Dear design office,

We run evening and weekend courses in which adults and teenagers build a robot, program it and take it home. For next year we need a small servo-driven humanoid robot that walks on two legs on a table, squats, waves and pushes itself up from the floor. It carries nothing. We expect to need 20 a year.

It has to stand in our storage boxes with its arms relaxed: at most 380 mm high, 330 mm wide and 190 mm deep. It should weigh no more than 2.4 kg, so that a learner can catch it. With both soles flat it must fold each knee by at least 100 degrees, and it must raise an arm sideways by at least 130 degrees. We want five minutes of walking per charge.

Learners drop things. It should survive 100 N on its back and on its shoulder in a fall, 60 N under one foot on landing, 100 N from a hand on its head, and 10 N at the hand when it pushes itself up. One red switch must cut every drive while the computer runs on. It is used indoors, up to 35 °C.

Some things are fixed. The course software runs on a Raspberry Pi 3 Model B (85 x 56 mm, 2.75 mm holes on 58 x 49 mm). A camera with an M12 fisheye lens and mounting screws 22 mm apart must look straight up from the top. Our chargers and packs are 6.6 V, 1,450 mAh, 35 x 76 x 17 mm, with XT60 connectors.

A burnt drive must be replaceable from a hobby shop, with hand tools. A broken body part should be back with us within three days.

The maker we have in mind has machining, sheet metal, laser cutting, several kinds of 3D printing and electronics assembly, and suppliers for moulding, casting and standard components.

Kind regards,
The course team

The designer's answer:

**What the legs have to carry**

I start with a mass, because every torque follows from it. My first budget is 1,850 g. Adding up the links as they take shape gives about 2.1 kg, so I size the joints on 2.1 kg, or 20.6 N, and try the choice of knee at the customer's 2.4 kg.

Walking needs hip roll and pitch, a knee, and ankle pitch and roll. An arm that waves and pushes needs shoulder pitch and roll and an elbow. With nothing to carry, there are no hands.

The knee is the first real choice. Hip pitch and ankle pitch axes are 116.5 mm apart. With one knee in the middle, a 100 degree fold puts it 58.25 x sin 50 = 45 mm ahead of the weight. At 2.4 kg on two legs that is 11.8 N x 0.045 m = 0.53 N m. With two knee axes 35 mm apart, each link is 40.75 mm long and the lever is 31 mm, so each knee holds 0.37 N m. A standard-size hobby servo stalls at 0.98 N m and I allow it half, 0.49 N m. The single knee fails that and the double knee passes. It costs two more servos, about 110 g. Micro servos of about 0.2 N m would be lighter, but can't hold either.

That makes six axes in each leg and three in each arm, 18 servos in all.

**Axis by axis**

- Hip roll, standing on one leg: torso and arms, 11 N at 41 mm, plus the free leg, 4.8 N at 82 mm, make 0.84 N m. A standard servo is too weak. I use a stronger one in the same case, 2.35 N m at stall and 1.17 for work.
- Shoulder pitch, pushing up: 10 N x 0.157 m = 1.6 N m. This takes the same strong servo, above its working torque for a few seconds.
- Hip pitch, a straight leg raised forward, taken as level: 4.4 N x 0.103 m = 0.45 N m. A standard servo does.
- Knees, on one leg and with each knee axis bent by 40 degrees: 20.6 N x 0.026 m = 0.54 N m. That is above 0.49 but well below stall, and lasts only for a step.
- Ankles: 0.49 N m / 20.6 N = 24 mm. The controller has to keep the weight within that distance of each ankle axis.
- Shoulder roll and elbow carry only the arm, about 0.1 N m.

**Forks that go on without splitting a leg**

A bracket on the output alone would hang each limb on the servo's short output bearing. I put a fork round each leg servo, 49 mm inside and 65 outside, with the horn on one side and an acetal bush on the other. Spline top and opposite pivot face are 48.5 mm apart, so the fork slides over, shifts 3.4 mm onto the spline, and takes horn and bush from outside. The joint comes apart the same way when a servo has to be changed.

The horns are sunk into the fork arms. Printed pockets scatter, so each horn has 0.3 mm of room and is gripped by six crush ribs that bite 0.25 mm. Two screws share the torque.

At hip and ankle, roll and pitch forks stand back to back in one cross. Its axes are 59.5 mm apart: 25 mm for the foot or pelvis to swing, 12 mm of bars, and 22.5 mm for the end of the thigh or shank. All four arms have a horn pocket, so one shape serves all four places.

In thigh and shank, one servo stands upright and one lies fore and aft, butted together. A band holds their lugs and a plate closes their bottoms and carries both pivots. The price is one lug sawn off each of these eight servos.

The arm's two servos lie tail to tail on one plate, 74.2 mm between axes. Round horns with four screws drive the shoulder bracket and forearm. At shoulder pitch the horn is aluminium, as 1.6 N m over four screws at 7 mm radius is 57 N each. There is no bush there. A collar on the chest steadies the horn's rim and takes the bracket's thrust.

**Making 20 a year**

The body has 21 different shapes, most needed 20 or 40 times a year. I don't want a mould for each. Bent aluminium is the real rival, but 1.5 or 2 mm sheet has no depth for a sunk horn or for a pivot bore 2.8 mm long. I print in PLA, which is stiff and keeps its shape at 35 °C. Pivot bores are reamed, because a printed bore isn't round enough to run in. Crosses and knee links also get their horn pilots drilled in a jig.

Prints don't shrink alike, so where pegs locate one on another, one peg sits in a round hole and the other in a slot 1 mm longer than it is wide.

The soles are 4 mm laser-cut acrylic, 87 x 129 mm. Even if all 60 N came on the heel's edge, 44.7 mm behind the foot box, the stress would be 2,680 / 232 = 12 MPa, before counting the screw holes just ahead. The head's top plate is also 4 mm. The camera hangs from it by two screws 22 mm apart, in a span of 58, so 100 N on the lens gives 50 N x 18 mm / 113 mm3 = 8 MPa across the lens hole. At the screws I estimate 30 MPa, still to be tested. A 2 mm plate would see four times as much, and cast acrylic breaks at 70.

**Torso, power and leads**

The pelvis carries the hip roll servos, far ends inward. The chest shell screws down on it, and its deck carries the battery fore and aft. The shoulder servos hang from the lid, one on each side of the pack. The computer stands on the lid between standoffs, with the camera above it.

The pack's 6.6 V, 7.2 when full, lies within the servos' rating, so it feeds them directly. A regulator for 19 A would only add heat and weight. The computer has its own 5 V module.

A 92 x 54 mm board on the back carries two pulse drivers, a resettable fuse for each servo and a 25 A main fuse. The red rocker opens the gate line of the transistors in the servo rail, so it carries no servo current and the computer stays on. A latch keeps the drives off until the computer starts them again.

Servo leads hang in open loops past the joints and are tied to the back cover, so a pull doesn't reach the plugs. The cover's rear wall stands 17.6 mm behind the servo plugs.

**Building and mending it**

Servos are centred first. Then come the leg links, each leg from thigh to foot, the legs onto the pelvis, the chest, the lid with its servos, the arms, the head, the board and its leads, the back cover, and last the battery. The pack goes in from the front, behind a cover with two screws.

**Check against the request**

- Walking, squatting and waving: to be tested on a table, as the model has only a sequence of poses for them. Getting up from the floor has no sequence yet; one must be worked out before release.
- Size: met, 344 high, 292 wide and 164 deep.
- Mass: expected to be met, about 2.1 kg of the 2.4 allowed, with the thick prints only partly filled. Their sliced weights still have to be added up.
- Knee fold with flat soles: met, 120 degrees with the body upright, from 60 at each knee axis, at the hip and at the ankle.
- Arm raised sideways: met, 150 degrees.
- Walking time: to be tested. 1.45 Ah at an estimated 10 A is 8.7 minutes, about 7 with a reserve.
- 100 N on the back: to be tested. The board tray is squeezed between cover and chest, and its weak place is beside the window for the battery plug.
- 100 N on the shoulder, 100 N on the head: to be tested; the sum for the head's plate leaves room.
- 60 N under one foot: to be tested. The sole's sum leaves room, but with each knee axis bent by 40 degrees the knees would need 60 N x 0.026 m = 1.6 N m. That is above their 0.98 at stall, so they give way at 0.98 N m / 0.026 m = 38 N and the robot sinks down, which the request allows if nothing breaks. A straight leg passes on the full 60 N. Half of it on each fork arm, 28.5 mm from the middle of a cross, gives 30 N x 28.5 mm / 284 mm3 = 3 MPa in the 9 x 21 mm bar, and PLA breaks at about 50. A drop test must show that the servos' gears survive being forced back.
- 10 N at the hand: to be tested, as the shoulder works above its continuous torque.
- Stop switch: to be tested on the first board.
- Computer, camera, pack: met. The standoffs are on 58 x 49 mm, the camera looks straight up from screws 22 mm apart, and the 35 x 76 x 17 mm pack lies between guides 36 mm apart, with an XT60 plug. Two spare ground pins of the computer are clipped to key its plug, which the course team has yet to agree to.
- Hobby-shop drives, hand tools: met, but a spare for thigh or shank needs a lug sawn off, a short lead has to be lengthened, and the strong servos need a larger plug crimped on.
- Body parts in three days: to be tested on the chest shell, the largest print.
- 35 °C: to be tested. PLA softens at about 60 °C, and hard-worked servos warm their brackets. A hot car would be too much.

Three more weak spots come from my own trade-offs. There are no brakes, so the robot sags when power goes; I have to ask the course team whether a learner can hold it then. With the foot's outer edge tilted up by 25 degrees, its lid would just reach the cross, so the ankle's range ends at 24, which leaves 0.7 mm. And the controller still has to be given limits that keep it out of some corners of the ranges, such as both knees together more than 23 degrees past straight, and the hip above 76 degrees forward unless the leg is rolled out by at least 4.

design.py (build123d, millimetres) builds the pieces and their assembly, and ends with product, the parts list, where each made piece names the folder of its shop programs. Its other words: bodies: what moves as one, the first standing still; joins: how the copies of a body hold; joints: a tree, each at 0 in the pose drawn; cables: drawn only; order: each copy with the way it comes from, and how far; show: about six seconds of the product at work; yearly: how many are made in a year; spec: the ratings, loads, sizes and flows of such a product; drives: what moves each axis; tools: tool points with their payload; balances: it walks, flies, swims or balances. Part 1 of 3:

FILE: design.py
"""Printed workshop humanoid: 18 hobby servos, double knees, a Raspberry Pi with a fisheye camera for a head."""
import math
from collections import defaultdict
from functools import cache

from build123d import *


# ---------------------------------------------------------------- sizes
PLAY = 0.2  # on each side of a servo or round horn, and across a peg, in a printed seat
LEAD_IN, EDGE = 0.4, 0.8  # chamfers at the mouths of seats, and on outer edges

# Standard servo, MG996R: 40.7 x 42.9, 54 over the lugs, and 20 wide at the most.
# Its frame: origin on the output axis in the bottom face, z along the output, x toward the far end.
SERVO_L, SERVO_MID, SERVO_HALF = 40.7, 10, 10
SERVO_NEAR, SERVO_FAR = SERVO_L / 2 - SERVO_MID, SERVO_L / 2 + SERVO_MID
SERVO_SHOULDER, SERVO_TOP, SERVO_BOSS = 35.5, 37, 38.5
LUG_Z, LUG_T, LUG_SPAN, LUG_PITCH, LUG_W, LUG_HOLE = 27, 2.5, 54, 48, 18.5, 4.2
LUG_OUT, LUG_RIB, LUG_STUB = (LUG_SPAN - SERVO_L) / 2, (5, 1.5, 2), 0.2  # the rib on each lug; what a trimmed lug may leave
NEAR_LUG = [(SERVO_MID - LUG_PITCH / 2, y) for y in (-5, 5)]
FAR_LUG = [(SERVO_MID + LUG_PITCH / 2, y) for y in (-5, 5)]
CASE_SEAMS, SEAM_W = (6, 24), 0.4  # between bottom, middle and gear shell
CASE_INSET, CASE_THREAD = 2.7, (CASE_SEAMS[1] + SEAM_W, 30)  # the four long case screws, M2, bite in the gear shell only
CASE_SCREW_L = 32  # of those that also hold a plate: 4.8 of grip in the legs, 5.1 in the arms
NEAR_CASE = [(CASE_INSET - SERVO_NEAR, s * (SERVO_HALF - CASE_INSET)) for s in (-1, 1)]
FAR_CASE = [(SERVO_FAR - CASE_INSET, s * (SERVO_HALF - CASE_INSET)) for s in (-1, 1)]
SPLINE_D, SPLINE_TEETH, SPLINE_TOP, SPLINE_THREAD = 5.9, 25, 42.9, 7  # 25T servo spline with an M3 thread
GROMMET_Z, GROMMET_OUT = 4, 1.5

# Stock 25T horns, in the servo's frame: 6 tall, the arm's underside level with the spline's top
HUB_D, HORN_H, HORN_R, HORN_TIP, HORN_T = 8.8, 6, 6, 3.2, 2.5
HORN_Z, HORN_TOP, HORN_SEAT = SPLINE_TOP, SPLINE_TOP + HORN_T, SPLINE_TOP + 1.5
HUB_Z = HORN_TOP - HORN_H
# An arm lies clear of its pocket's walls, pressed between six crush ribs, which take up the scatter of the print and share the torque with its screws.
# Its hub is on the spline before it meets them, and the centre screw draws it home.
HORN_PLAY, RIB_BITE, RIB_RAMP = 0.3, 0.25, 0.8
RIB_PLACES, RIB_ANGLE = (2.5, 6), 135  # on each flank, from the tip; on each side of the head
LONG_HORN, LONG_HORN_HOLES = 28.3, (14, 20)
SHORT_HORN, SHORT_HORN_HOLES = 15.5, (7.5, 12)
DISC_D, METAL_DISC_T, DISC_PCD = 20, 3, 14  # nylon discs take tapping screws; aluminium ones are tapped M3
DISC_HOLES = [(DISC_PCD / 2 * x, DISC_PCD / 2 * y) for x, y in ((1, 0), (0, 1), (-1, 0), (0, -1))]

# Holes for screws: pilot and clearance by screw size
PILOT = {1.7: 1.3, 2: 1.6, 2.2: 1.7, 2.9: 2.3, 3: 2.3}
CLEAR = {2: 2.4, 2.2: 2.5, 2.5: 2.9, 2.9: 3.3, 3: 3.4}
PILOT_DEPTH, INSERT_L, CASE_FIT = 9, 4, 2.1  # CASE_FIT: a hole that locates on a case screw
PEG_D, PEG_L = 3.6, 2.2  # the pegs that locate one print on the next
PEG_SLIP = 1  # no two prints shrink alike: one peg sits in a round hole, the other in a slot that is longer than wide by this

# Forks of the legs, from their middle plane, and the pivot opposite each output
FORK_MID, FORK_IN, FORK_OUT = 15.2, 24.5, 32.5  # FORK_MID: above the servo's bottom
HORN_POCKET, FLANGE_POCKET = FORK_MID + FORK_OUT - HORN_Z, 5.2
END_PLAY = 0.7  # between a bush's flange and its fork, which the horn alone locates
FORK_SHIFT = SPLINE_TOP - FORK_MID - FORK_IN + PLAY  # sideways, to pass the spline
IDLER_T, BORE_D = 5.6, 9
BUSH_D, BUSH_FLANGE_D, BUSH_FLANGE_T, BUSH_BORE, BUSH_CHAMFER = 8.8, 11, 2, 3.2, 0.3
FLANGE_POCKET_D = BUSH_FLANGE_D + 0.8  # its roof is printed on support
SEAT_D, SEAT_DEPTH = 8.9, 0.8  # the seat that centres a bush and takes its side load
BUSH_L = FORK_OUT - FLANGE_POCKET + END_PLAY - FORK_MID - IDLER_T + SEAT_DEPTH

# Legs
CROSS, KNEE = 59.5, 35  # from roll to pitch axis; between the knee axes
LINK = SERVO_FAR + LUG_STUB + PLAY + SERVO_HALF
ROLL_W, ROLL_END, ROLL_R, ROLL_BAR = 21, 10, 8, (25, 34)
PITCH_W, PITCH_END, PITCH_R, PITCH_BAR = 19, 12.5, 7, (27.5, 37)
FORK_CORNER = 2.5
KNEE_W, KNEE_BAR = 18, 6
KNEE_NOTCH = 8  # in the back of the bar: the way of both leads when the knee is bent
BAND_W, BAND_T, GUSSET, GUSSET_R, TAB_R = 15.4, 2.5, (27, 31), 18, 4.5
PLATE_RIM, PLATE_NOSE, PLATE_SINK, PLATE_LIP = 1.3, 2.5, 2.8, 1.6

# Feet
SOLE_W, SOLE_L, SOLE_T, SOLE_R, SOLE_Y, SOLE_SINK = 87, 129, 4, 8, 1, 6.4
FOOT_IN, FOOT_OUT, FOOT_FRONT, FOOT_FLOOR, FOOT_LID, FOOT_R = 19.5, 41, 22.5, 2.4, 2, 3
FOOT_BACK, FOOT_MID = FORK_MID + IDLER_T, (FOOT_OUT - FOOT_IN) / 2
FOOT_SCREWS = [(FOOT_MID + x, y) for x in (-26, 26) for y in (-18.5, 17)]
ANKLE_Z = SOLE_T + FOOT_FLOOR + SERVO_HALF

# The servos turn 180 degrees on pulses of 0.5 to 2.5 ms, those at shoulder pitch 270. Each has its centre, 1.5 ms, near the middle of its joint's range:
# with the servo centred, the horn goes on so many teeth from where it is drawn, toward the upper limit. A servo tester then turns it back to the pose as drawn;
# in the legs, the tester turns the bare output back by as much before the horn goes into its pocket
TOOTH = 360 / SPLINE_TEETH
ARM_HORN_MISS, DISC_MISS = TOOTH / 2, TOOTH / 8  # how far off the nearest tooth may lie; a round horn takes the best of four quarter turns
AXES = {  # limits from the straight limb, teeth of clocking, what the horn may miss by, the servo's travel
    "hip roll": ((-10, 45), 1, ARM_HORN_MISS, 180),
    "hip pitch": ((-60, 80), 0, ARM_HORN_MISS, 180),
    "upper knee": ((-15, 75), 2, ARM_HORN_MISS, 180),
    "lower knee": ((-15, 75), 2, ARM_HORN_MISS, 180),
    "ankle pitch": ((-60, 60), 1, ARM_HORN_MISS, 180),
    "ankle roll": ((-30, 24), 0, ARM_HORN_MISS, 180),  # at 25 the foot's lid would touch the cross
    "shoulder pitch": ((-90, 90), 0, DISC_MISS, 270),
    "shoulder roll": ((0, 150), 4, DISC_MISS, 180),
    "elbow": ((-80, 80), 1, DISC_MISS, 180),
}

LEG_SPLAY, LEG_RAKE = 4.5, 12
ARM_POSE = {1: (-2, 17.5, -18.5), -1: (2, 14, -11)}  # left, right: shoulder pitch forward, shoulder roll out, elbow out

# Torso. Heights count from the hip roll axes.
HIP_X, HIP_Y = 41, 16.5
HIP_Z = ANKLE_Z + (2 * CROSS + (2 * LINK + KNEE) * math.cos(math.radians(LEG_RAKE))) * math.cos(math.radians(LEG_SPLAY))
CHEST_HALF, CHEST_FRONT, CHEST_BACK, CHEST_BOTTOM, CHEST_TOP, CHEST_R, WALL = 75, -45, 45, -11.5, 37.5, 12, 2.5
FLOOR_BACK = -20
SIDE_NOTCH = [(-30, CHEST_BOTTOM), (-11, 3), (-11, 10), (-4, 10), (-4, -3.5), (CHEST_BACK, -3.5), (CHEST_BACK, CHEST_BOTTOM)]
SIDE_R, SIDE_SLOT = 5, (58, 70, -29, -15)  # the side wall's rear corner; the deck's slot for a shoulder lead
GROOVE_Z, GROOVE_DEPTH, GROOVE_W, GROOVE_END, GROOVE_BACKING = 1, 2.2, (3, 4.8), (27, 38), 1.6  # a dovetail keeps that lead below the wall's face
DECK_Z, DECK_TOP = 12.8, 15.4
PELVIS_SCREWS, PELVIS_SINK = [(s * (HIP_X + 13.8), 18.7) for s in (-1, 1)] + [(0, 18.7), (0, 32)], 0.3
PELVIS_PEGS = [(s * 52, 34.4) for s in (-1, 1)]
PELVIS_CLEAR = 3.6  # the deck's holes for the pelvis screws, ISO 273 coarse
LID_T, LID_RIB, LID_POCKET, LIP_T = 3.6, 3, 1.2, 1.6
LID_SCREWS = [(s * x, y) for s in (-1, 1) for x, y in ((66, -36), (60.5, 41))]
FRONT_POST, REAR_POST = (62, -32), (56.5, 37)  # the inner corners of the posts under the lid
GAP_HALF, BAY_HALF, BAY_SILL, BAY_ROOF, BAY_BACK, BAY_WALL = 43, 48, -3.5, 32, -25, 1.6  # the gap over the cover, and the room behind it
HIP_ACCESS = 6.5  # a driver's way to each hip roll horn
COVER_HALF, COVER_Z, COVER_T = 58, (-6.8, 33.8), 2.4
COVER_SCREWS = [(s * 53.5, 13.2) for s in (-1, 1)]
SLOT_HALF, SLOT_H, SLOT_RISE, SLOT_Z, SLOT_PITCH = 25, 2.2, 2.2, 10.7, 5.6
APRON_HALF, APRON_Y, APRON_H, APRON_TOP = 39, (-37, -24), 18, 3.4
APRON_SCREWS = [(s * 26, -31.5) for s in (-1, 1)]
APRON_PEGS = [(s * 16, -31.5) for s in (-1, 1)]
TRAY_T, TRAY_TONGUE, TRAY_WINDOW, BOARD_GAP = 2.4, 27, (13, 37, 23, 36), 5
TRAY_SCREWS, TRAY_PEGS = [(s * 68.5, z) for s in (-1, 1) for z in (19.5, 33)], [(s * 62, 22) for s in (-1, 1)]
HOOD_HALF, HOOD_BACK, HOOD_WALL, HOOD_POST = 57, 90, 2.4, 7.5
HOOD_SCREWS = [(s * (HOOD_HALF - HOOD_WALL - PLAY - HOOD_POST / 2), CHEST_TOP + LID_T - HOOD_WALL - PLAY - HOOD_POST / 2) for s in (-1, 1)]
CHEEK_Y, CHEEK_Z = (53, 73), -3.5  # the lower edge of the hood's sides, which the leads are tied to
PANEL_X, PANEL_Y, PANEL_HOLE = 35, 79, (19.6, 13.2)  # cut-outs of two 21 x 15 rocker switches in the hood's top
TIE_Y, TIE_Z, TIE_W, TIE_T, TIE_LOOP = 68, 0.5, 2.5, 1, (8.4, 11.5)

# Electrics in the torso
BATTERY = (35, 76, 17)  # it lies fore and aft on the deck; the pads grip packs of 33 to 36 x 72 to 80 x 15.5 to 19
GUIDE_HALF, GUIDE_H, GUIDE_FRONT, GUIDE_FLARE = 18, 5, -12, 8
PAD, PAD_Y = (25, 30, 8), 10  # soft foam under the lid, which holds the pack down
COVER_PAD, COVER_PAD_X = (20, 15, 14), 4  # and on the cover, which holds it back
XT60, XT60_Y, XT60_PITCH = (24, 16, 8), -35, 7.2  # the mated pair
XT60_NOSE, XT60_PIN = 8, 3.5
BOARD_W, BOARD_H, BOARD_T, BOARD_R, BOARD_Z = 92, 54, 1.6, 2, 11
BOARD_NOTCH = (34, -6)  # its lower corners are cut away from here, for a driver's way to the hips' rear pivots
BOARD_HOLES, BOARD_HOLE_D = [(s * x, y) for s in (-1, 1) for x, y in ((42, 23), (20, -5.5))], 3.2
BOARD_Y = CHEST_BACK + TRAY_T + BOARD_GAP
PIN_PITCH, SHROUD, SOCKET_FLOOR = 2.54, 0.8, 2
CONNECTORS = {  # pins, their pitch, the plug's width, length and height, the socket's height
    "servo": (3, PIN_PITCH, (2.6, 7.8, 14), 8),  # JR
    "power": (3, 3.96, (7.9, 11.9, 13.5), 11),  # JST VH
    "switch": (2, 2.5, (4.1, 5.7, 7.8), 7),  # JST XH
    "bus": (4, 2.5, (4.1, 10.7, 7.8), 7),  # JST XH
}
CHANNELS, HEADER_PITCH, HEADER_Y = 7, 4.6, -21.2
HEADERS = [(-s * (k + 0.5) * HEADER_PITCH, HEADER_Y) for s in (1, -1) for k in range(CHANNELS)]
POWER_HEADERS = [(-s * x, 2.5) for s in (1, -1) for x in (29.4, 40.2)]
SWITCH_SOCKETS, BUS_SOCKET_AT = [(10, -5.5), (-10, -5.5)], (29.5, 21)
FUSE_AT, BATTERY_PADS = (-13.5, 20.5), [(-25.8, 20.5), (-33, 20.5)]
FUSE_PINS, POWER_PEG = [(x, y) for x in (-4.96, 4.96) for y in (-1.7, 1.7)], (-3.4, -5.46)  # a mini blade holder's pins; a JST VH header's peg
MODULE, MODULE_GAP, MODULE_PINS_Y, LOGIC_AT, GYRO_AT = (21, 16, 1.6), 2.5, 6.7, (11.5, 6), (-11.5, 6)
CORE_D, LEAD_PITCH, POWER_D = 1.2, 1.4, 3.4  # 22 and 14 AWG
WRAP_D, WRAP_L, WRAP_AT = 11, 16, (58, 56, -24)

# Arms. y counts from the shoulder pitch axis.
SHOULDER_X, SHOULDER_Y, SHOULDER_Z = 77.5, -2, 27.5  # the face of the pitch horn
ROLL_X, ROLL_Z = 32, 2.8
ARM_BASE = 21.4  # the bottoms of the arm's servos
UPPER_ARM = 2 * (SERVO_FAR + LUG_OUT) + PLAY
ARM_PLATE, ARM_PAD_D = 2.5, 14
HORN_FACE, HORN_WALL, HORN_SINK, BACK_WALL = ARM_BASE - HORN_TOP, 3, 1, 4.5
REAR_FACE = ARM_BASE + IDLER_T - SEAT_DEPTH + BUSH_L - END_PLAY
REAR_PLATE = (REAR_FACE - 4.8, REAR_FACE)
COLLAR_D, COLLAR_PLAY, SPLINE_SLOT = 29, 0.3, 8  # the chest's journal round the pitch horn, with a thrust face for the shoulder; greased
COLLAR_H = SHOULDER_X - HORN_SINK - COLLAR_PLAY - CHEST_HALF
SHOULDER_L, SHOULDER_TOP, SHOULDER_LOW, SHOULDER_TIP, SHOULDER_R, SHOULDER_FRONT = 53, 17.3, -16, -6.5, 10, -30
RECESS, RECESS_R, RECESS_BLEND = [(15.5, -10.6), (45.5, -5.4), (45.5, 12.4), (15.5, 12.4)], (10, 4.5), 1
FOREARM_IN, FOREARM_OUT, FOREARM_SLIM, FOREARM_TOP, FOREARM_STEP, FOREARM_L = 17, 15.5, 6, 15, (-23, -33), 86
SHELF_Z, SHELF_T, FOREARM_WALL, FOREARM_END = -21.5, 4, 3, 4.5
POST_T, POST_W, POST_GUSSET = 12, 7.6, 8

# Head. Raspberry Pi 3 B: 85 x 56 with holes on 58 x 49.
HEAD_Y, HEAD_W, HEAD_L, HEAD_T, HEAD_R = -2, 56, 65, 2, 3
HEAD_TOP_T = 4  # the soles' sheet: 100 N on the lens gives 30 MPa at the camera's screws, and cast acrylic breaks at 70
PI_L, PI_T = 85, 1.4
PI_HOLES = [(x, y) for x in (-24.5, 24.5) for y in (-29, 29)]
LOW_STANDOFF, HIGH_STANDOFF, STANDOFF_AF, STUD_L = 6, 12, 5, 6
STANDOFF_THREAD = {LOW_STANDOFF: 5.2, HIGH_STANDOFF: 6}
STRIP_BASE, STRIP_PIN, STRIP_PLUG = 2.5, 6, 7  # the 2 x 20 pin strip, and the low socket on it
STRIP_TAIL, KEY_PINS = 1.5, (20, 25)  # two spare ground pins, one in each row, are clipped, and the socket's holes for them are blocked
CARD_SOCKET, CARD, CARD_OUT = (12, 11.5, 1.4), (11, 0.8), 2.5  # microSD, under the front edge
HOLDER_D, HOLDER_H, HOLDER_FLANGE, HOLDER_PITCH, CAMERA_BOARD = 14, 9, 3, 22, (25, 28)  # M12 lens holder
HOLDER_HOLES = [(0, s * HOLDER_PITCH / 2) for s in (-1, 1)]  # fore and aft, along the plate's longer span
LENS = [(6, -6), (6, 0), (7, 0), (7, 2), (11.5, 2), (13.2, 3.5), (13.2, 9), (12, 9.5), (12, 11.5), (16.5, 11.5), (18.2, 13), (18.2, 16), (17, 16.5), (17, 19), (14.5, 21.5)]
GLASS_R, GLASS_H = 13.5, 2.2

PAN_HEAD = {1.7: (3.2, 1.4), 2: (4, 1.6), 2.2: (4.2, 1.8), 2.5: (5, 2.1), 2.9: (5.5, 2.4), 3: (5.6, 2.4)}
CUT, UP = Mode.SUBTRACT, (Align.CENTER, Align.CENTER, Align.MIN)


# ---------------------------------------------------------------- features that recur
def at_x(x):
    """A sketch plane with coordinates (y, z); it faces +x."""
    return Plane.YZ.offset(x)


def at_y(y):
    """A sketch plane with coordinates (x, z); it faces -y."""
    return Plane.XZ.offset(-y)


def at_z(z):
    return Plane.XY.offset(z)


def span(u0, u1, v0, v1, r=0, mode=Mode.ADD):
    """A rectangle between limits, in the open sketch."""
    with Locations(((u0 + u1) / 2, (v0 + v1) / 2)):
        size = abs(u1 - u0), abs(v1 - v0)
        RectangleRounded(*size, r, mode=mode) if r else Rectangle(*size, mode=mode)


def block(x0, x1, y0, y1, z0, z1, mode=Mode.ADD):
    """A block between limits, in the open part."""
    with Locations(((x0 + x1) / 2, (y0 + y1) / 2, (z0 + z1) / 2)):
        Box(abs(x1 - x0), abs(y1 - y0), abs(z1 - z0), mode=mode)


def rounds(plane, points, d, length, mode=Mode.ADD):
    """Round bosses from a plane, along its normal if length is positive."""
    with Locations(plane.offset(length / 2)), Locations(*points):
        Cylinder(d / 2, abs(length), mode=mode)


def holes(plane, points, d, depth, mouth=0):
    """Holes from a plane, along its normal if depth is positive; mouth: the diameter of a 90 degree countersink."""
    rounds(plane, points, d, depth, CUT)
    if mouth:
        h = (mouth - d) / 2
        with Locations(plane.offset(math.copysign(h / 2, depth))), Locations(*points):
            Cone(*((mouth / 2, d / 2) if depth > 0 else (d / 2, mouth / 2)), h, mode=CUT)


def pilots(plane, points, screw, depth):
    holes(plane, points, PILOT[screw], depth)


def insert_holes(plane, points, thread, depth):
    holes(plane, points, thread + 1, depth, thread + 1.6)


def pivot_seats(face, points, way):
    """In a wall IDLER_T thick: the bush's seat, the insert's hole with a shoulder to stop on, and room for the screw's tip."""
    holes(face, points, SEAT_D, way * SEAT_DEPTH, SEAT_D + LEAD_IN)
    insert_holes(face.offset(way * SEAT_DEPTH), points, 3, way * INSERT_L)
    holes(face, points, CLEAR[3], way * IDLER_T)


def pegs(plane, points, way):
    rounds(plane, points, PEG_D, way * (PEG_L - LEAD_IN))
    with Locations(plane.offset(way * (PEG_L - LEAD_IN / 2))), Locations(*points):
        Cone(*(PEG_D / 2, PEG_D / 2 - LEAD_IN)[::way], LEAD_IN)


def holes_and_slots(face, points, d, depth, lead_in=0):
    """Into a face, against its normal: round holes on the robot's right, and slots along x on its left."""
    holes(face, [p for p in points if p[0] < 0], d, -depth, d + 2 * lead_in if lead_in else 0)
    with BuildSketch() as slots:
        with Locations(*[p for p in points if p[0] > 0]):
            SlotCenterToCenter(PEG_SLIP, d)
    extrude(face * slots.sketch, amount=-depth, mode=CUT)
    if lead_in:
        extrude(face.offset(-lead_in) * slots.sketch, amount=lead_in, taper=-45, mode=CUT)


def peg_holes(face, points, depth):
    holes_and_slots(face, points, PEG_D + PLAY, depth, LEAD_IN)


def corners(sketch, *points):
    return [min(sketch.vertices(), key=lambda v: math.dist((v.X, v.Y), p)) for p in points]


def horn_slope(length):
    return math.asin((HORN_R - HORN_TIP) / length)


def horn_outline(length, grow=0):
    """A single-arm horn along +x."""
    with BuildSketch() as outline:
        Circle(HORN_R + grow)
        slope = horn_slope(length)
        x, y = (HORN_R + grow) * math.sin(slope), (HORN_R + grow) * math.cos(slope)
        tip = y - (length + grow - x) * math.tan(slope)
        Polygon((x, -y), (length + grow, -tip), (length + grow, tip), (x, y), align=None)
        fillet(outline.vertices().group_by(Axis.X)[-1], 1.2 + grow)
    return outline.sketch


def crush_ribs(length):
    """Ridges of 90 degrees round a horn's pocket, whose floor is z = 0; each starts with a ramp."""
    high = HORN_PLAY + RIB_BITE
    with BuildPart() as ribs:
        with BuildSketch(Plane.YZ):
            Polygon((0, 0), (0, HORN_T + RIB_RAMP), (-high, HORN_T - RIB_RAMP), (-high, 0), align=None)
        extrude(amount=high, both=True)
        with BuildSketch():
            Polygon((-high, 0), (0, -high), (high, 0), align=None)
        extrude(amount=HORN_POCKET, mode=Mode.INTERSECT)
    flank = Rot(0, 0, -math.degrees(horn_slope(length)))
    side = [flank * Pos(length - back, HORN_R + HORN_PLAY) * ribs.part for back in RIB_PLACES]
    side.append(Rot(0, 0, RIB_ANGLE - 90) * Pos(0, HORN_R + HORN_PLAY) * ribs.part)
    return side + [rib.mirror(Plane.XZ) for rib in side]


def spline_outline(d):
    with BuildSketch() as outline:
        turns = [math.pi * k / SPLINE_TEETH for k in range(2 * SPLINE_TEETH)]
        Polygon(*[((d / 2 - 0.3 * (k % 2)) * math.cos(t), (d / 2 - 0.3 * (k % 2)) * math.sin(t)) for k, t in enumerate(turns)], align=None)
    return outline.sketch


def fork_seat(face, length=0, screws=()):
    """Bore, flange pocket and horn pocket in one arm of a fork; face: the arm's outside, with x toward the horn's tip."""
    thickness = FORK_OUT - FORK_IN
    holes(face, [(0, 0)], FLANGE_POCKET_D, -FLANGE_POCKET, 0 if length else FLANGE_POCKET_D + 2 * LEAD_IN)
    holes(face.offset(-FLANGE_POCKET), [(0, 0)], BORE_D, FLANGE_POCKET - thickness, BORE_D + 2 * LEAD_IN)
    if length:
        extrude(face * horn_outline(length, HORN_PLAY), amount=-HORN_POCKET, mode=CUT)
        loft([face * horn_outline(length, HORN_PLAY + LEAD_IN), face.offset(-2 * LEAD_IN) * horn_outline(length, HORN_PLAY)], mode=CUT)
        add([face.offset(-HORN_POCKET) * rib for rib in crush_ribs(length)])
        pilots(face, [(r, 0) for r in screws], 1.7, -thickness)


def disc_seat(x, z, way):
    """In an arm bracket: the channel that the round horn slides along to its seat, its screw holes, and the bush's bore behind."""
    with BuildSketch() as channel:
        with Locations((x, z)):
            Circle(DISC_D / 2 + PLAY)
            Rectangle(DISC_D + 2 * PLAY, 2 * DISC_D, rotation=way, align=(Align.CENTER, Align.MIN))
    extrude(at_y(HORN_FACE) * channel.sketch, amount=-HORN_SINK, mode=CUT)
    holes(at_y(HORN_FACE), [(x + u, z + v) for u, v in DISC_HOLES], CLEAR[2.2], 8)
    holes(at_y(HORN_FACE), [(x, z)], 6, 8)
    holes(at_y(REAR_PLATE[1]), [(x, z)], BORE_D, REAR_PLATE[1] - REAR_PLATE[0], BORE_D + 2 * LEAD_IN)


def mirrored(piece, plane):
    with BuildPart() as other:
        add(piece)
        mirror(about=plane, mode=Mode.REPLACE)
    return other.part


# ---------------------------------------------------------------- legs
@cache
def make_cross():
    """Two forks back to back, for hips and ankles alike. The roll axis is y; the pitch axis lies along x, below it."""
    with BuildPart() as cross:
        with BuildSketch(Plane.XZ) as roll:
            span(-ROLL_W / 2, ROLL_W / 2, -ROLL_BAR[1], ROLL_END)
            fillet(roll.vertices().group_by(Axis.Y)[-1], ROLL_R)
        extrude(amount=FORK_OUT, both=True)
        block(-ROLL_W, ROLL_W, -FORK_IN, FORK_IN, -ROLL_BAR[0], ROLL_END, CUT)
        chamfer(cross.edges().group_by(Axis.Y)[0] + cross.edges().group_by(Axis.Y)[-1], EDGE)
        chamfer(cross.edges().filter_by(lambda e: math.isclose(abs(e.center().Y), FORK_IN) and e.center().Z > 0), LEAD_IN)
        with BuildPart() as pitch:
            with BuildSketch(Plane.YZ) as side:
                span(-PITCH_W / 2, PITCH_W / 2, -CROSS - PITCH_END, -PITCH_BAR[0])
                fillet(side.vertices().group_by(Axis.Y)[0], PITCH_R)
            extrude(amount=FORK_OUT, both=True)
            block(-FORK_IN, FORK_IN, -PITCH_W, PITCH_W, -CROSS - PITCH_END, -PITCH_BAR[1], CUT)
            chamfer(pitch.edges().filter_by(lambda e: abs(e.center().X) > FORK_IN + 7 and e.center().Z < -PITCH_BAR[1]), EDGE)
            chamfer(pitch.edges().filter_by(lambda e: math.isclose(abs(e.center().X), FORK_IN) and e.center().Z < -CROSS), LEAD_IN)
            fillet(pitch.edges().filter_by(Axis.Y).group_by(Axis.Z)[-1].filter_by(lambda e: e.length > PITCH_W / 2), FORK_CORNER)
        for s in (-1, 1):
            fork_seat(Plane((0, s * FORK_OUT, 0), x_dir=(0, 0, -1), z_dir=(0, s, 0)), LONG_HORN, LONG_HORN_HOLES)
            fork_seat(Plane((s * FORK_OUT, 0, -CROSS), x_dir=(0, 0, 1), z_dir=(s, 0, 0)), LONG_HORN, LONG_HORN_HOLES)
    return cross.part


@cache
def make_knee_link():
    """An H between the two knee axes, which lie along x; the horns are on the +x side."""
    with BuildPart() as link:
        with BuildSketch(Plane.YZ):
            SlotCenterToCenter(KNEE, KNEE_W, rotation=90)
        extrude(amount=FORK_OUT, both=True)
        chamfer(link.edges().group_by(Axis.X)[0] + link.edges().group_by(Axis.X)[-1], EDGE)
        with BuildSketch(Plane.XZ):
            for s in (-1, 1):
                span(-FORK_IN, FORK_IN, s * KNEE_BAR / 2, s * KNEE, 1.5)
        extrude(amount=KNEE_W, both=True, mode=CUT)
        with BuildSketch():
            span(GROMMET_Z - FORK_MID - KNEE_NOTCH / 2, GROMMET_Z - FORK_MID + KNEE_NOTCH / 2, 0, KNEE_W, 2)
        extrude(amount=KNEE_BAR, both=True, mode=CUT)
        for s in (-1, 1):
            fork_seat(Plane((FORK_OUT, 0, s * KNEE / 2), x_dir=(0, 0, -s), z_dir=(1, 0, 0)), SHORT_HORN, SHORT_HORN_HOLES)
            fork_seat(Plane((-FORK_OUT, 0, s * KNEE / 2), x_dir=(0, 0, -s), z_dir=(-1, 0, 0)))
    return link.part


def upright(points):
    """Places on the upright servo of a thigh or shank, in the frame of its knee servo."""
    return [(y, LINK - x) for x, y in points]


@cache
def make_leg_frame_a():
    """The band under the lugs of both servos: right thigh and left shank. In the knee servo's frame, the link along +y."""
    inner, outer = SERVO_HALF + PLAY, SERVO_HALF + PLAY + BAND_T
    end, nose = SERVO_FAR + PLAY, SERVO_FAR + LUG_OUT + 0.5
    seat, top = LINK + SERVO_NEAR + PLAY, LINK + SERVO_NEAR + LUG_OUT
    with BuildPart() as frame:
        with BuildSketch(at_z(LUG_Z)) as band:
            Polygon((end, -SERVO_HALF), (nose, -SERVO_HALF), (nose, SERVO_HALF), (nose - BAND_T, outer), (GUSSET[0], outer), (outer, GUSSET[1]),
                    (outer, top), (-SERVO_HALF, top), (-SERVO_HALF, seat), (inner, seat), (inner, inner), (end, inner), align=None)
            fillet(corners(band, (nose, -SERVO_HALF), (outer, top), (-SERVO_HALF, top)), 1)
            fillet(corners(band, (outer, GUSSET[1])), GUSSET_R)
        extrude(amount=-BAND_W)
        with BuildSketch(at_x(end)):  # a round tab backs the servo's end
            with Locations((0, LUG_Z - BAND_W)):
                Circle(TAB_R)
        extrude(amount=BAND_T)
        pilots(at_z(LUG_Z), FAR_LUG + upright(NEAR_LUG), 2.9, -PILOT_DEPTH)
    return frame.part


@cache
def make_leg_frame_b():
    return mirrored(make_leg_frame_a(), Plane.XZ)


LEG_PLATE_SCREWS = FAR_CASE + upright(FAR_CASE)  # each servo stays shut on its other two


@cache
def make_leg_plate_a():
    """Covers the bottoms of both servos, which its lip locates it on, and carries their pivots."""
    rim, seat = SERVO_HALF + PLATE_RIM, SERVO_HALF + PLAY / 2
    nose, top = SERVO_FAR + PLATE_NOSE, LINK + SERVO_NEAR + PLATE_RIM
    with BuildPart() as plate:
        with BuildSketch(at_z(-IDLER_T)) as outline:
            span(-rim, nose, -rim, rim)
            span(-rim, rim, -rim, top)
            fillet(corners(outline, (-rim, -rim)), 8)
            fillet(corners(outline, (-rim, top), (rim, top), (nose, rim), (nose, -rim), (rim, rim)), 1.5)
        extrude(amount=IDLER_T + PLATE_LIP)
        with BuildSketch():
            span(-rim, SERVO_FAR + PLAY / 2, -seat, seat)
            span(-seat, seat, 0, LINK + SERVO_NEAR + PLAY / 2, 1)
            span(-rim, 0, -rim, rim)
        extrude(amount=PLATE_LIP, mode=CUT)
        holes(Plane.XY, LEG_PLATE_SCREWS, CLEAR[2], -IDLER_T)
        holes(at_z(-IDLER_T), LEG_PLATE_SCREWS, 4.4, PLATE_SINK)
        pivot_seats(at_z(-IDLER_T), [(0, 0), (0, LINK)], 1)
    return plate.part


@cache
def make_leg_plate_b():
    return mirrored(make_leg_plate_a(), Plane.XZ)


def foot_outline():
    with BuildSketch() as outline:
        span(-FOOT_IN, FOOT_OUT, -FOOT_FRONT, FOOT_BACK, FOOT_R)
    return outline.sketch


@cache
def make_left_foot_box():
    """Holds the ankle roll servo by its case and lugs. The roll axis is y."""
    bottom, lug = -SERVO_HALF - FOOT_FLOOR, FORK_MID - LUG_Z
    with BuildPart() as box:
        extrude(at_z(bottom) * foot_outline(), amount=SERVO_HALF - bottom)
        with BuildSketch(at_z(-SERVO_HALF)):
            span(-SERVO_NEAR - PLAY, SERVO_FAR + PLAY, -FOOT_FRONT, FORK_MID + PLAY)
            span(-SERVO_NEAR - LUG_OUT - PLAY, SERVO_FAR + LUG_OUT + PLAY, lug - LUG_T - PLAY, lug + PLAY)
            near, far, face = -SERVO_NEAR - PLAY, SERVO_FAR + PLAY, lug - LUG_T - PLAY  # the lugs' ribs slide down in these
            Polygon((near - LUG_RIB[0], face), (near, face - LUG_RIB[2]), (far, face - LUG_RIB[2]), (far + LUG_RIB[0], face), align=None)
        extrude(amount=2 * SERVO_HALF, mode=CUT)
        chamfer(box.edges().group_by(Axis.Z)[-1].filter_by(lambda e: e.center().Y > 1 - FOOT_FRONT and -FOOT_IN + 2 < e.center().X < FOOT_OUT - 2 and e.center().Y < FORK_MID + 1), LEAD_IN)
        block(-FOOT_IN, -SERVO_NEAR, FORK_MID - GROMMET_Z - 2.2, FORK_MID - GROMMET_Z + 2.2, -4, SERVO_HALF, CUT)  # the lead's way
        with BuildSketch(at_z(SERVO_HALF)):  # pockets
            span(SERVO_FAR + PLAY + 2, FOOT_OUT - 2, lug + 3, FOOT_SCREWS[1][1] - 4.5, 1.5)
            span(2 - FOOT_IN, -SERVO_NEAR - PLAY - 2, lug + 3, FORK_MID - GROMMET_Z - 4.5, 1.5)
        extrude(amount=-2 * SERVO_HALF, mode=CUT)
        pivot_seats(at_y(FOOT_BACK), [(0, 0)], 1)
        pilots(at_z(SERVO_HALF), FOOT_SCREWS, 2, -8)
        pilots(at_z(bottom), FOOT_SCREWS, 3, PILOT_DEPTH + 1)
    return box.part


@cache
def make_right_foot_box():
    return mirrored(make_left_foot_box(), Plane.YZ)


FOOT_PATTERN = [(x - FOOT_MID, y) for x, y in FOOT_SCREWS]


@cache
def make_foot_lid():
    with BuildPart() as lid:
        extrude(Pos(-FOOT_MID, 0) * foot_outline(), amount=FOOT_LID)
        chamfer(lid.edges().group_by(Axis.Z)[-1], LEAD_IN)
        holes(at_z(FOOT_LID), FOOT_PATTERN, 2.2, -FOOT_LID, 4)
    return lid.part


@cache
def make_sole():
    with BuildPart() as sole:
        with BuildSketch():
            with Locations((0, SOLE_Y)):
                RectangleRounded(SOLE_W, SOLE_L, SOLE_R)
        extrude(amount=SOLE_T)
        holes(Plane.XY, FOOT_PATTERN, CLEAR[3], SOLE_T, SOLE_SINK)
    return sole.part


@cache
def make_pivot_bush():
    """Stands on z = 0, the flange on top."""
    top, r, flange, c = BUSH_L + BUSH_FLANGE_T, BUSH_D / 2, BUSH_FLANGE_D / 2, BUSH_CHAMFER
    with BuildPart() as bush:
        with BuildSketch(Plane.XZ):
            Polygon((BUSH_BORE / 2, 0), (r - c, 0), (r, c), (r, BUSH_L), (flange, BUSH_L), (flange, top), (BUSH_BORE / 2, top), align=None)
        revolve(axis=Axis.Z)
    return bush.part


# ---------------------------------------------------------------- torso
HIP_LUGS = [(s * (HIP_X - x), y) for s in (-1, 1) for x, y in NEAR_LUG + FAR_LUG]


@cache
def make_pelvis():
    """Carries both hip roll servos, far ends inward, and their rear pivots."""
    lug, base = HIP_Y + FORK_MID - LUG_Z, HIP_Y + FORK_MID
    half, middle = HIP_X + SERVO_NEAR + LUG_OUT + 1, HIP_X - SERVO_FAR - PLAY
    with BuildPart() as pelvis:
        block(-half, half, lug, base + IDLER_T, SERVO_HALF + PLAY, DECK_Z)
        with BuildSketch(at_z(DECK_Z)):
            span(-half, half, base + PLAY, base + IDLER_T)
            span(-middle, middle, lug, base + IDLER_T)
            for s in (-1, 1):
                span(s * (HIP_X + SERVO_NEAR + PLAY), s * half, lug, base - GROMMET_Z - 4)
        extrude(amount=-DECK_Z - SERVO_HALF)
        pilots(at_y(lug), HIP_LUGS, 2.9, -PILOT_DEPTH)
        with BuildSketch(at_z(-SERVO_HALF)):
            span(2 - middle, middle - 2, lug + PILOT_DEPTH + 1.5, base + IDLER_T - 2.5, 2)
        extrude(amount=SERVO_HALF, mode=CUT)
        pivot_seats(at_y(base + IDLER_T), [(-HIP_X, 0), (HIP_X, 0)], 1)
        peg_holes(at_z(DECK_Z), PELVIS_PEGS, PEG_L + 0.6)
        pilots(at_z(DECK_Z), PELVIS_SCREWS, 3, -11)
    return pelvis.part


def chest_outline(inset=0):
    with BuildSketch() as outline:
        span(inset - CHEST_HALF, CHEST_HALF - inset, CHEST_FRONT + inset, CHEST_BACK)
        fillet(outline.vertices().group_by(Axis.Y)[0], CHEST_R - inset)
    return outline.sketch


def about(centre, points):
    return [(centre[0] + x, centre[1] + y) for x, y in points]


@cache
def make_chest_shell():
    """Front and sides, the deck that sits on the pelvis and carries the battery, and the bay for its plug. Open at the top and back."""
    inside, side_edge = CHEST_HALF - WALL, SIDE_NOTCH[-2][1]
    with BuildPart() as shell:
        extrude(at_z(CHEST_BOTTOM) * chest_outline(), amount=CHEST_TOP - CHEST_BOTTOM)
        chamfer(shell.edges().group_by(Axis.Z)[0].sort_by(Axis.Y)[0], EDGE)
        extrude(at_z(DECK_TOP) * chest_outline(WALL), amount=CHEST_TOP - DECK_TOP, mode=CUT)
        extrude(at_z(DECK_Z) * chest_outline(WALL), amount=CHEST_BOTTOM + WALL - DECK_Z, mode=CUT)
        block(-CHEST_HALF, CHEST_HALF, FLOOR_BACK, CHEST_BACK, CHEST_BOTTOM, CHEST_BOTTOM + WALL, CUT)
        with BuildSketch(at_x(HIP_X + 14)) as notch:  # room for the hips to swing out, and a way for a lead
            Polygon(*SIDE_NOTCH[::-1], align=None)
        extrude(amount=CHEST_HALF, mode=CUT)
        extrude(at_x(-HIP_X - 14) * notch.sketch_local, amount=-CHEST_HALF, mode=CUT)
        fillet(shell.edges().filter_by(Axis.X).group_by(Axis.Y)[-1].group_by(Axis.Z)[0], SIDE_R)
        # the bay, and the battery's guides
        block(-BAY_HALF - BAY_WALL, BAY_HALF + BAY_WALL, CHEST_FRONT + WALL, BAY_BACK + BAY_WALL, CHEST_BOTTOM + WALL, DECK_Z)
        block(-BAY_HALF, BAY_HALF, CHEST_FRONT, BAY_BACK, BAY_SILL, BAY_ROOF, CUT)
        block(-GAP_HALF, GAP_HALF, CHEST_FRONT, CHEST_FRONT + WALL, BAY_ROOF, CHEST_TOP, CUT)
        chamfer(shell.edges().filter_by(Axis.X).filter_by(lambda e: (e.center() - (0, BAY_BACK, DECK_TOP)).length < 1), 1)
        holes(at_y(BAY_BACK), [(-HIP_X, 0), (HIP_X, 0)], HIP_ACCESS, -BAY_WALL)
        with BuildSketch(at_z(DECK_TOP)):
            for s in (-1, 1):
                guide = [(GUIDE_HALF, CHEST_BACK), (GUIDE_HALF, GUIDE_FRONT + GUIDE_FLARE), (GUIDE_HALF + 2, GUIDE_FRONT), (GUIDE_HALF + 2, CHEST_BACK)]
                Polygon(*[(s * x, y) for x, y in guide[::s]], align=None)
        extrude(amount=GUIDE_H)
        # bosses and pegs
        rounds(at_y(CHEST_FRONT + WALL), COVER_SCREWS, 9, -8)
        with BuildSketch(at_z(DECK_TOP)):
            add(chest_outline(1))
            span(-CHEST_HALF, CHEST_HALF, FRONT_POST[1], REAR_POST[1], mode=CUT)
            span(-FRONT_POST[0], FRONT_POST[0], CHEST_FRONT, 0, mode=CUT)
            span(-REAR_POST[0], REAR_POST[0], 0, CHEST_BACK, mode=CUT)
        extrude(amount=CHEST_TOP - DECK_TOP)
        pegs(at_z(DECK_Z), PELVIS_PEGS, -1)
        pegs(at_z(CHEST_BOTTOM), APRON_PEGS, -1)
        pegs(at_y(CHEST_BACK), TRAY_PEGS, -1)
        for s in (-1, 1):
            # the shoulder's collar, with a slot for the spline to drop in
            with BuildSketch(at_x(s * CHEST_HALF)):
                with Locations((SHOULDER_Y, SHOULDER_Z)):
                    Circle(COLLAR_D / 2)
                span(CHEST_FRONT, CHEST_BACK, CHEST_TOP, CHEST_TOP + COLLAR_D, mode=CUT)
            extrude(amount=s * COLLAR_H)
            holes(at_x(s * (CHEST_HALF + COLLAR_H)), [(SHOULDER_Y, SHOULDER_Z)], DISC_D + 2 * PLAY, -s * (COLLAR_H + WALL), DISC_D + 2 * PLAY + LEAD_IN)
            block(s * inside, s * SHOULDER_X, SHOULDER_Y - SPLINE_SLOT / 2, SHOULDER_Y + SPLINE_SLOT / 2, SHOULDER_Z, CHEST_TOP, CUT)
            # the shoulder lead's way: through the deck, out at the notch, and back along the wall in a groove
            with BuildSketch(at_z(DECK_Z)):
                span(s * SIDE_SLOT[0], s * SIDE_SLOT[1], *SIDE_SLOT[2:], 3)
            extrude(amount=DECK_TOP - DECK_Z, mode=CUT)
            start, floor = SIDE_NOTCH[3][0], CHEST_HALF - GROOVE_DEPTH
            block(s * (inside - GROOVE_BACKING), s * inside, start, GROOVE_END[1] + 2, side_edge, 2 * GROOVE_Z - side_edge)
            with BuildSketch(at_y(start)):
                mouth, wide = GROOVE_W[0] / 2, GROOVE_W[1] / 2
                Polygon(*[(s * x, GROOVE_Z + z) for x, z in [(floor, -wide), (CHEST_HALF, -mouth), (CHEST_HALF, mouth), (floor, wide)][::s]], align=None)
            extrude(amount=start - GROOVE_END[0], mode=CUT)
            block(s * floor, s * CHEST_HALF, *GROOVE_END, side_edge, GROOVE_Z + wide, CUT)
        insert_holes(at_y(CHEST_FRONT), COVER_SCREWS, 3, -7)
        pilots(at_y(CHEST_BACK), TRAY_SCREWS, 2.9, 8)
        pilots(at_z(CHEST_TOP), LID_SCREWS, 3, -10)
        pilots(at_z(CHEST_BOTTOM), APRON_SCREWS, 2.9, BAY_SILL - CHEST_BOTTOM - 1.2)
        holes(at_z(DECK_TOP), PELVIS_SCREWS, PELVIS_CLEAR, DECK_Z - DECK_TOP, 6 + 2 * PELVIS_SINK)
    return shell.part


SHOULDER_LUG_X = SHOULDER_X - HORN_TOP + LUG_Z
SHOULDER_LUGS = [(SHOULDER_Y + x, SHOULDER_Z + y) for x, y in NEAR_LUG + FAR_LUG]
HEAD_POSTS = about((0, HEAD_Y), PI_HOLES)

@cache
def make_chest_lid():
    """The shoulder pitch servos hang from it on four posts, and the head stands on it. Its lip drops in behind the front wall and round the front posts."""
    with BuildPart() as lid:
        extrude(at_z(CHEST_TOP) * chest_outline(), amount=LID_T)
        chamfer(lid.edges().group_by(Axis.Z)[-1], 1)
        chamfer(lid.edges().group_by(Axis.Z)[0], 0.6)
        front, flank, heel = CHEST_FRONT + WALL + PLAY, FRONT_POST[0] - PLAY, FRONT_POST[1] + PLAY
        with BuildSketch(at_z(CHEST_TOP)):  # pockets
            for s in (-1, 1):
                span(s * 31, s * (flank - LIP_T), front + LIP_T, SHOULDER_Y - SERVO_NEAR - POST_W - 2, 3)
                span(s * 38, s * (CHEST_HALF - WALL - 2), SHOULDER_Y - SERVO_NEAR + 3, SHOULDER_Y + SERVO_FAR - 3, 3)
            span(-18, 18, front + LIP_T, SHOULDER_Y - SERVO_NEAR - POST_W - 2, 3)
            span(-18, 18, PAD_Y - PAD[1] / 2 - 3, PAD_Y + PAD[1] / 2 + 3, 3)
        extrude(amount=LID_POCKET, mode=CUT)
        with BuildSketch(at_z(CHEST_TOP)):
            for s in (-1, 1):
                span(s * GAP_HALF, s * flank, front, front + LIP_T)
                span(s * (flank - LIP_T), s * flank, front, heel + LIP_T)
                span(s * (flank - LIP_T), s * (flank + 8), heel, heel + LIP_T)
        extrude(amount=-LID_RIB)
        chamfer(lid.edges().group_by(Axis.Z)[0], LEAD_IN)
        with BuildSketch(at_y(SHOULDER_Y - SERVO_NEAR - PLAY), at_y(SHOULDER_Y + SERVO_FAR + PLAY + POST_W)):
            inner, low = SHOULDER_LUG_X - POST_T, CHEST_TOP - 2 * SERVO_HALF
            post = [(inner, low), (SHOULDER_LUG_X, low), (SHOULDER_LUG_X, CHEST_TOP), (inner - POST_GUSSET, CHEST_TOP), (inner, CHEST_TOP - POST_GUSSET)]
            for s in (-1, 1):
                Polygon(*[(s * x, z) for x, z in post[::s]], align=None)
        extrude(amount=POST_W)
        block(-inner, inner, SHOULDER_Y - SERVO_NEAR - PLAY - POST_W, SHOULDER_Y - SERVO_NEAR - PLAY, CHEST_TOP - LID_RIB, CHEST_TOP)  # a rib under the head
        rounds(at_z(CHEST_TOP), HEAD_POSTS, 8, -1.4)
        for s in (-1, 1):
            holes(at_x(s * CHEST_HALF), [(SHOULDER_Y, SHOULDER_Z)], DISC_D + 4 * PLAY, -s * WALL)
            pilots(at_x(s * SHOULDER_LUG_X), SHOULDER_LUGS, 2.9, -s * PILOT_DEPTH)
        insert_holes(at_z(CHEST_TOP + LID_T), HEAD_POSTS, 2.5, -LID_T - 1.4)
        holes(at_z(CHEST_TOP + LID_T), LID_SCREWS, CLEAR[3], -LID_T, 6)
    return lid.part


@cache
def make_chest_cover():
    with BuildPart() as cover:
        with BuildSketch(at_y(CHEST_FRONT)):
            span(-COVER_HALF, COVER_HALF, *COVER_Z, 1)
        extrude(amount=COVER_T)
        chamfer(cover.edges().group_by(Axis.Y)[0], LEAD_IN)
        with BuildSketch(at_y(CHEST_FRONT)):
            h = SLOT_H / 2
            with Locations(*[(0, SLOT_Z + k * SLOT_PITCH) for k in range(3)]):
                Polygon((0, -h), (SLOT_HALF, SLOT_RISE - h), (SLOT_HALF, SLOT_RISE + h), (0, h), (-SLOT_HALF, SLOT_RISE + h), (-SLOT_HALF, SLOT_RISE - h), align=None)
        extrude(amount=COVER_T, mode=CUT)
        holes(at_y(CHEST_FRONT), COVER_SCREWS, CLEAR[3], COVER_T)
    return cover.part


@cache
def make_apron():
    """The guard in front of the hips; hollow from below."""
    with BuildPart() as apron:
        with BuildSketch(at_z(CHEST_BOTTOM)):
            span(-APRON_HALF, APRON_HALF, *APRON_Y, 3)
        extrude(amount=-APRON_H)
        with BuildSketch(at_z(CHEST_BOTTOM - APRON_TOP)):
            span(2 - APRON_HALF, APRON_HALF - 2, APRON_Y[0] + 2, APRON_Y[1] - 2, 1)
        extrude(amount=-APRON_H, mode=CUT)
        holes_and_slots(at_z(CHEST_BOTTOM), APRON_SCREWS, CLEAR[2.9], APRON_TOP)
        peg_holes(at_z(CHEST_BOTTOM), APRON_PEGS, APRON_TOP)
    return apron.part


BOARD_SCREWS = about((0, BOARD_Z), BOARD_HOLES)


@cache
def make_board_tray():
    """The chest's back wall, with the posts for the servo board, and two that the back cover's corners slide over.
    It lies on the rear edges of deck and lid and on the rear posts, so that a fall on the back only squeezes it."""
    back = CHEST_BACK + TRAY_T
    with BuildPart() as tray:
        with BuildSketch(at_y(CHEST_BACK)) as outline:
            span(-CHEST_HALF, CHEST_HALF, DECK_Z, CHEST_TOP + LID_T, 2)
            span(-TRAY_TONGUE, TRAY_TONGUE, 0, CHEST_TOP, 4)
            fillet(corners(outline, (-TRAY_TONGUE, DECK_Z), (TRAY_TONGUE, DECK_Z)), 5)
            span(*TRAY_WINDOW, 2, CUT)  # the board's XT60 plug passes through it, straight on past the shoulder servo
        extrude(amount=-TRAY_T)
        rounds(at_y(back), BOARD_SCREWS, 6.5, -BOARD_GAP)
        rounds(at_y(back), HOOD_SCREWS, HOOD_POST, back - HOOD_BACK + HOOD_WALL)
        chamfer(tray.edges().group_by(Axis.Y)[-1], LEAD_IN)
        pilots(at_y(BOARD_Y), BOARD_SCREWS, 2.9, BOARD_GAP + TRAY_T)
        pilots(at_y(HOOD_BACK - HOOD_WALL), HOOD_SCREWS, 2.9, PILOT_DEPTH)
        holes_and_slots(at_y(CHEST_BACK), TRAY_SCREWS, CLEAR[2.9], TRAY_T)
        peg_holes(at_y(CHEST_BACK), TRAY_PEGS, TRAY_T)
    return tray.part


TIE_X = HOOD_HALF - HOOD_WALL / 2


@cache
def make_back_cover():
    """A hood over the board, open below. Its rear wall stands behind the plugs, leads and switches, and takes a fall on the back."""
    front, top = CHEST_BACK + TRAY_T, CHEST_TOP + LID_T
    with BuildPart() as hood:
        with BuildSketch(Plane.YZ):
            Polygon((front, top), (front, DECK_Z), (CHEEK_Y[0], DECK_Z), (CHEEK_Y[0], CHEEK_Z), (CHEEK_Y[1], CHEEK_Z), (HOOD_BACK, DECK_Z), (HOOD_BACK, top), align=None)
        extrude(amount=HOOD_HALF, both=True)
        fillet(hood.edges().filter_by(Axis.Y).group_by(Axis.Z)[-1], 3)
        block(HOOD_WALL - HOOD_HALF, HOOD_HALF - HOOD_WALL, front, HOOD_BACK - HOOD_WALL, CHEEK_Z, top - HOOD_WALL, CUT)
        block(HOOD_WALL - HOOD_HALF, HOOD_HALF - HOOD_WALL, front, HOOD_BACK, CHEEK_Z, DECK_Z, CUT)
        with BuildSketch(at_z(top)):  # the switches, and a notch for the computer's lead
            with Locations((-PANEL_X, PANEL_Y), (PANEL_X, PANEL_Y)):
                Rectangle(*PANEL_HOLE)
            with Locations((-BUS_SOCKET_AT[0], front)):
                RectangleRounded(12, 42, 3)
        extrude(amount=-HOOD_WALL, mode=CUT)
        with BuildSketch(at_y(HOOD_BACK)):  # a window to pull the fuse through, and vents
            with Locations((-FUSE_AT[0], BOARD_Z + FUSE_AT[1] - 1)):
                RectangleRounded(20, 12, 2)
            with Locations((FUSE_AT[0], BOARD_Z + FUSE_AT[1] - 1)), GridLocations(1, 5, 1, 3):
                SlotOverall(20, 2.2)
        extrude(amount=HOOD_WALL, mode=CUT)
        block(-HOOD_HALF, HOOD_HALF, TIE_Y - TIE_W / 2 - 0.5, TIE_Y + TIE_W / 2 + 0.5, TIE_Z, TIE_Z + 2 * TIE_T, CUT)
        holes(at_y(HOOD_BACK), HOOD_SCREWS, CLEAR[2.9], HOOD_WALL)
    return hood.part


@cache
def make_servo_board():
    """The bare board of the 18-channel servo driver, with its larger holes."""
    with BuildPart() as board:
        with BuildSketch() as outline:
            span(-BOARD_W / 2, BOARD_W / 2, BOARD_NOTCH[1], BOARD_H / 2)
            span(-BOARD_NOTCH[0], BOARD_NOTCH[0], -BOARD_H / 2, 0)
            fillet(outline.vertices(), BOARD_R)
        extrude(amount=BOARD_T)
        holes(Plane.XY, BOARD_HOLES, BOARD_HOLE_D, BOARD_T)
        holes(Plane.XY, BATTERY_PADS, 3, BOARD_T)
        holes(Plane.XY, about(FUSE_AT, FUSE_PINS), 1.8, BOARD_T)
        for header in POWER_HEADERS:
            holes(Plane.XY, about(header, contacts("power")), 1.7, BOARD_T)
            holes(Plane.XY, about(header, [POWER_PEG]), 1.45, BOARD_T)
    return board.part


# ---------------------------------------------------------------- arms
@cache
def make_left_shoulder():
    """A fork on the pitch horn, whose face is x = 0; the roll axis lies along y."""
    with BuildPart() as fork:
        with BuildSketch(at_y(SHOULDER_FRONT)) as outline:
            Polygon((-HORN_SINK, SHOULDER_LOW), (SHOULDER_L, SHOULDER_TIP), (SHOULDER_L, SHOULDER_TOP), (-HORN_SINK, SHOULDER_TOP), align=None)
            fillet(corners(outline, (SHOULDER_L, SHOULDER_TOP)), SHOULDER_R)
            fillet(corners(outline, (SHOULDER_L, SHOULDER_TIP)), 2)
        extrude(amount=SHOULDER_FRONT - REAR_PLATE[1])
        chamfer(fork.edges().group_by(Axis.Y)[0] + fork.edges().group_by(Axis.Y)[-1], EDGE)
        with BuildSketch():
            span(BACK_WALL, 2 * SHOULDER_L, HORN_FACE + HORN_SINK, REAR_PLATE[0], 3)
        extrude(amount=SHOULDER_L, both=True, mode=CUT)
        with BuildSketch(at_y(SHOULDER_FRONT)) as recess:
            Polygon(*RECESS, align=None)
            fillet(corners(recess, RECESS[0]), RECESS_R[0])
            fillet(corners(recess, *RECESS[1:]), RECESS_R[1])
        extrude(amount=SHOULDER_FRONT - HORN_FACE + HORN_WALL, mode=CUT)
        fillet(fork.faces().sort_by(Axis.Y)[0].inner_wires()[0].edges(), RECESS_BLEND)
        disc_seat(ROLL_X, ROLL_Z, 180)
        holes(at_x(-HORN_SINK), [(0, 0)], DISC_D + 2 * PLAY, HORN_SINK, DISC_D + 2 * (PLAY + LEAD_IN))
        holes(at_x(0), DISC_HOLES, CLEAR[3], BACK_WALL)
        holes(at_x(0), [(0, 0)], 6, BACK_WALL)
    return fork.part


@cache
def make_right_shoulder():
    return mirrored(make_left_shoulder(), Plane.YZ)


def both_ends(points):
    return points + [(UPPER_ARM - x, y) for x, y in points]


@cache
def make_upper_arm():
    """A plate under two servos that lie tail to tail, and a block for their lugs. In the shoulder roll servo's frame."""
    with BuildPart() as arm:
        block(-SERVO_NEAR - 1, UPPER_ARM + SERVO_NEAR + 1, -SERVO_HALF, SERVO_HALF, -ARM_PLATE, 0)
        block(SERVO_FAR + PLAY, UPPER_ARM - SERVO_FAR - PLAY, -SERVO_HALF, SERVO_HALF, 0, LUG_Z)
        with BuildSketch(at_z(-ARM_PLATE)):
            with Locations(*both_ends([(0, 0)])):
                Circle(ARM_PAD_D / 2)
        extrude(amount=ARM_PLATE - IDLER_T, taper=10)
        pilots(at_z(LUG_Z), both_ends(FAR_LUG), 2.9, -PILOT_DEPTH)
        holes(Plane.XY, both_ends(NEAR_CASE), CASE_FIT, -ARM_PLATE)
        pivot_seats(at_z(-IDLER_T), both_ends([(0, 0)]), 1)
    return arm.part


@cache
def make_left_forearm():
    """A fork over the elbow servo that runs on as a scoop, open toward the body. The elbow axis is y."""
    front, inner = HORN_FACE - HORN_WALL, HORN_FACE + HORN_SINK
    with BuildPart() as arm:
        with BuildSketch(at_y(front)) as outline:
            Polygon((-FOREARM_IN, FOREARM_TOP), (-FOREARM_IN, -FOREARM_L), (FOREARM_SLIM, -FOREARM_L), (FOREARM_SLIM, FOREARM_STEP[1]),
                    (FOREARM_OUT, FOREARM_STEP[0]), (FOREARM_OUT, FOREARM_TOP), align=None)
            fillet(outline.vertices().group_by(Axis.Y)[-1], 1)
            fillet(corners(outline, (FOREARM_SLIM, -FOREARM_L), (FOREARM_SLIM, FOREARM_STEP[1]), (FOREARM_OUT, FOREARM_STEP[0])), 3)
        extrude(amount=front - REAR_PLATE[1])
        chamfer(arm.edges().group_by(Axis.Y)[0] + arm.edges().group_by(Axis.Y)[-1], 0.6)
        block(-FOREARM_IN, FOREARM_OUT, inner, REAR_PLATE[0], SHELF_Z, FOREARM_TOP, CUT)
        with BuildSketch(at_x(-FOREARM_IN)):
            span(inner, REAR_PLATE[0], FOREARM_END - FOREARM_L, SHELF_Z - SHELF_T, 1)
        extrude(amount=FOREARM_IN + FOREARM_SLIM - FOREARM_WALL, mode=CUT)
        disc_seat(0, 0, 0)
    return arm.part


@cache
def make_right_forearm():
    return mirrored(make_left_forearm(), Plane.YZ)


# ---------------------------------------------------------------- head
def head_plate():
    with BuildSketch() as plate:
        RectangleRounded(HEAD_W + 1, HEAD_L, HEAD_R)
        with Locations(*PI_HOLES):
            Circle(CLEAR[2.5] / 2, mode=CUT)
    return plate.sketch


@cache
def make_head_base():
    with BuildPart() as plate:
        extrude(head_plate(), amount=HEAD_T)
    return plate.part


@cache
def make_head_top():
    with BuildPart() as plate:
        extrude(head_plate(), amount=HEAD_TOP_T)
        holes(Plane.XY, [(0, 0)], HOLDER_D + 0.6, HEAD_TOP_T)
        holes(Plane.XY, HOLDER_HOLES, CLEAR[2], HEAD_TOP_T)
    return plate.part
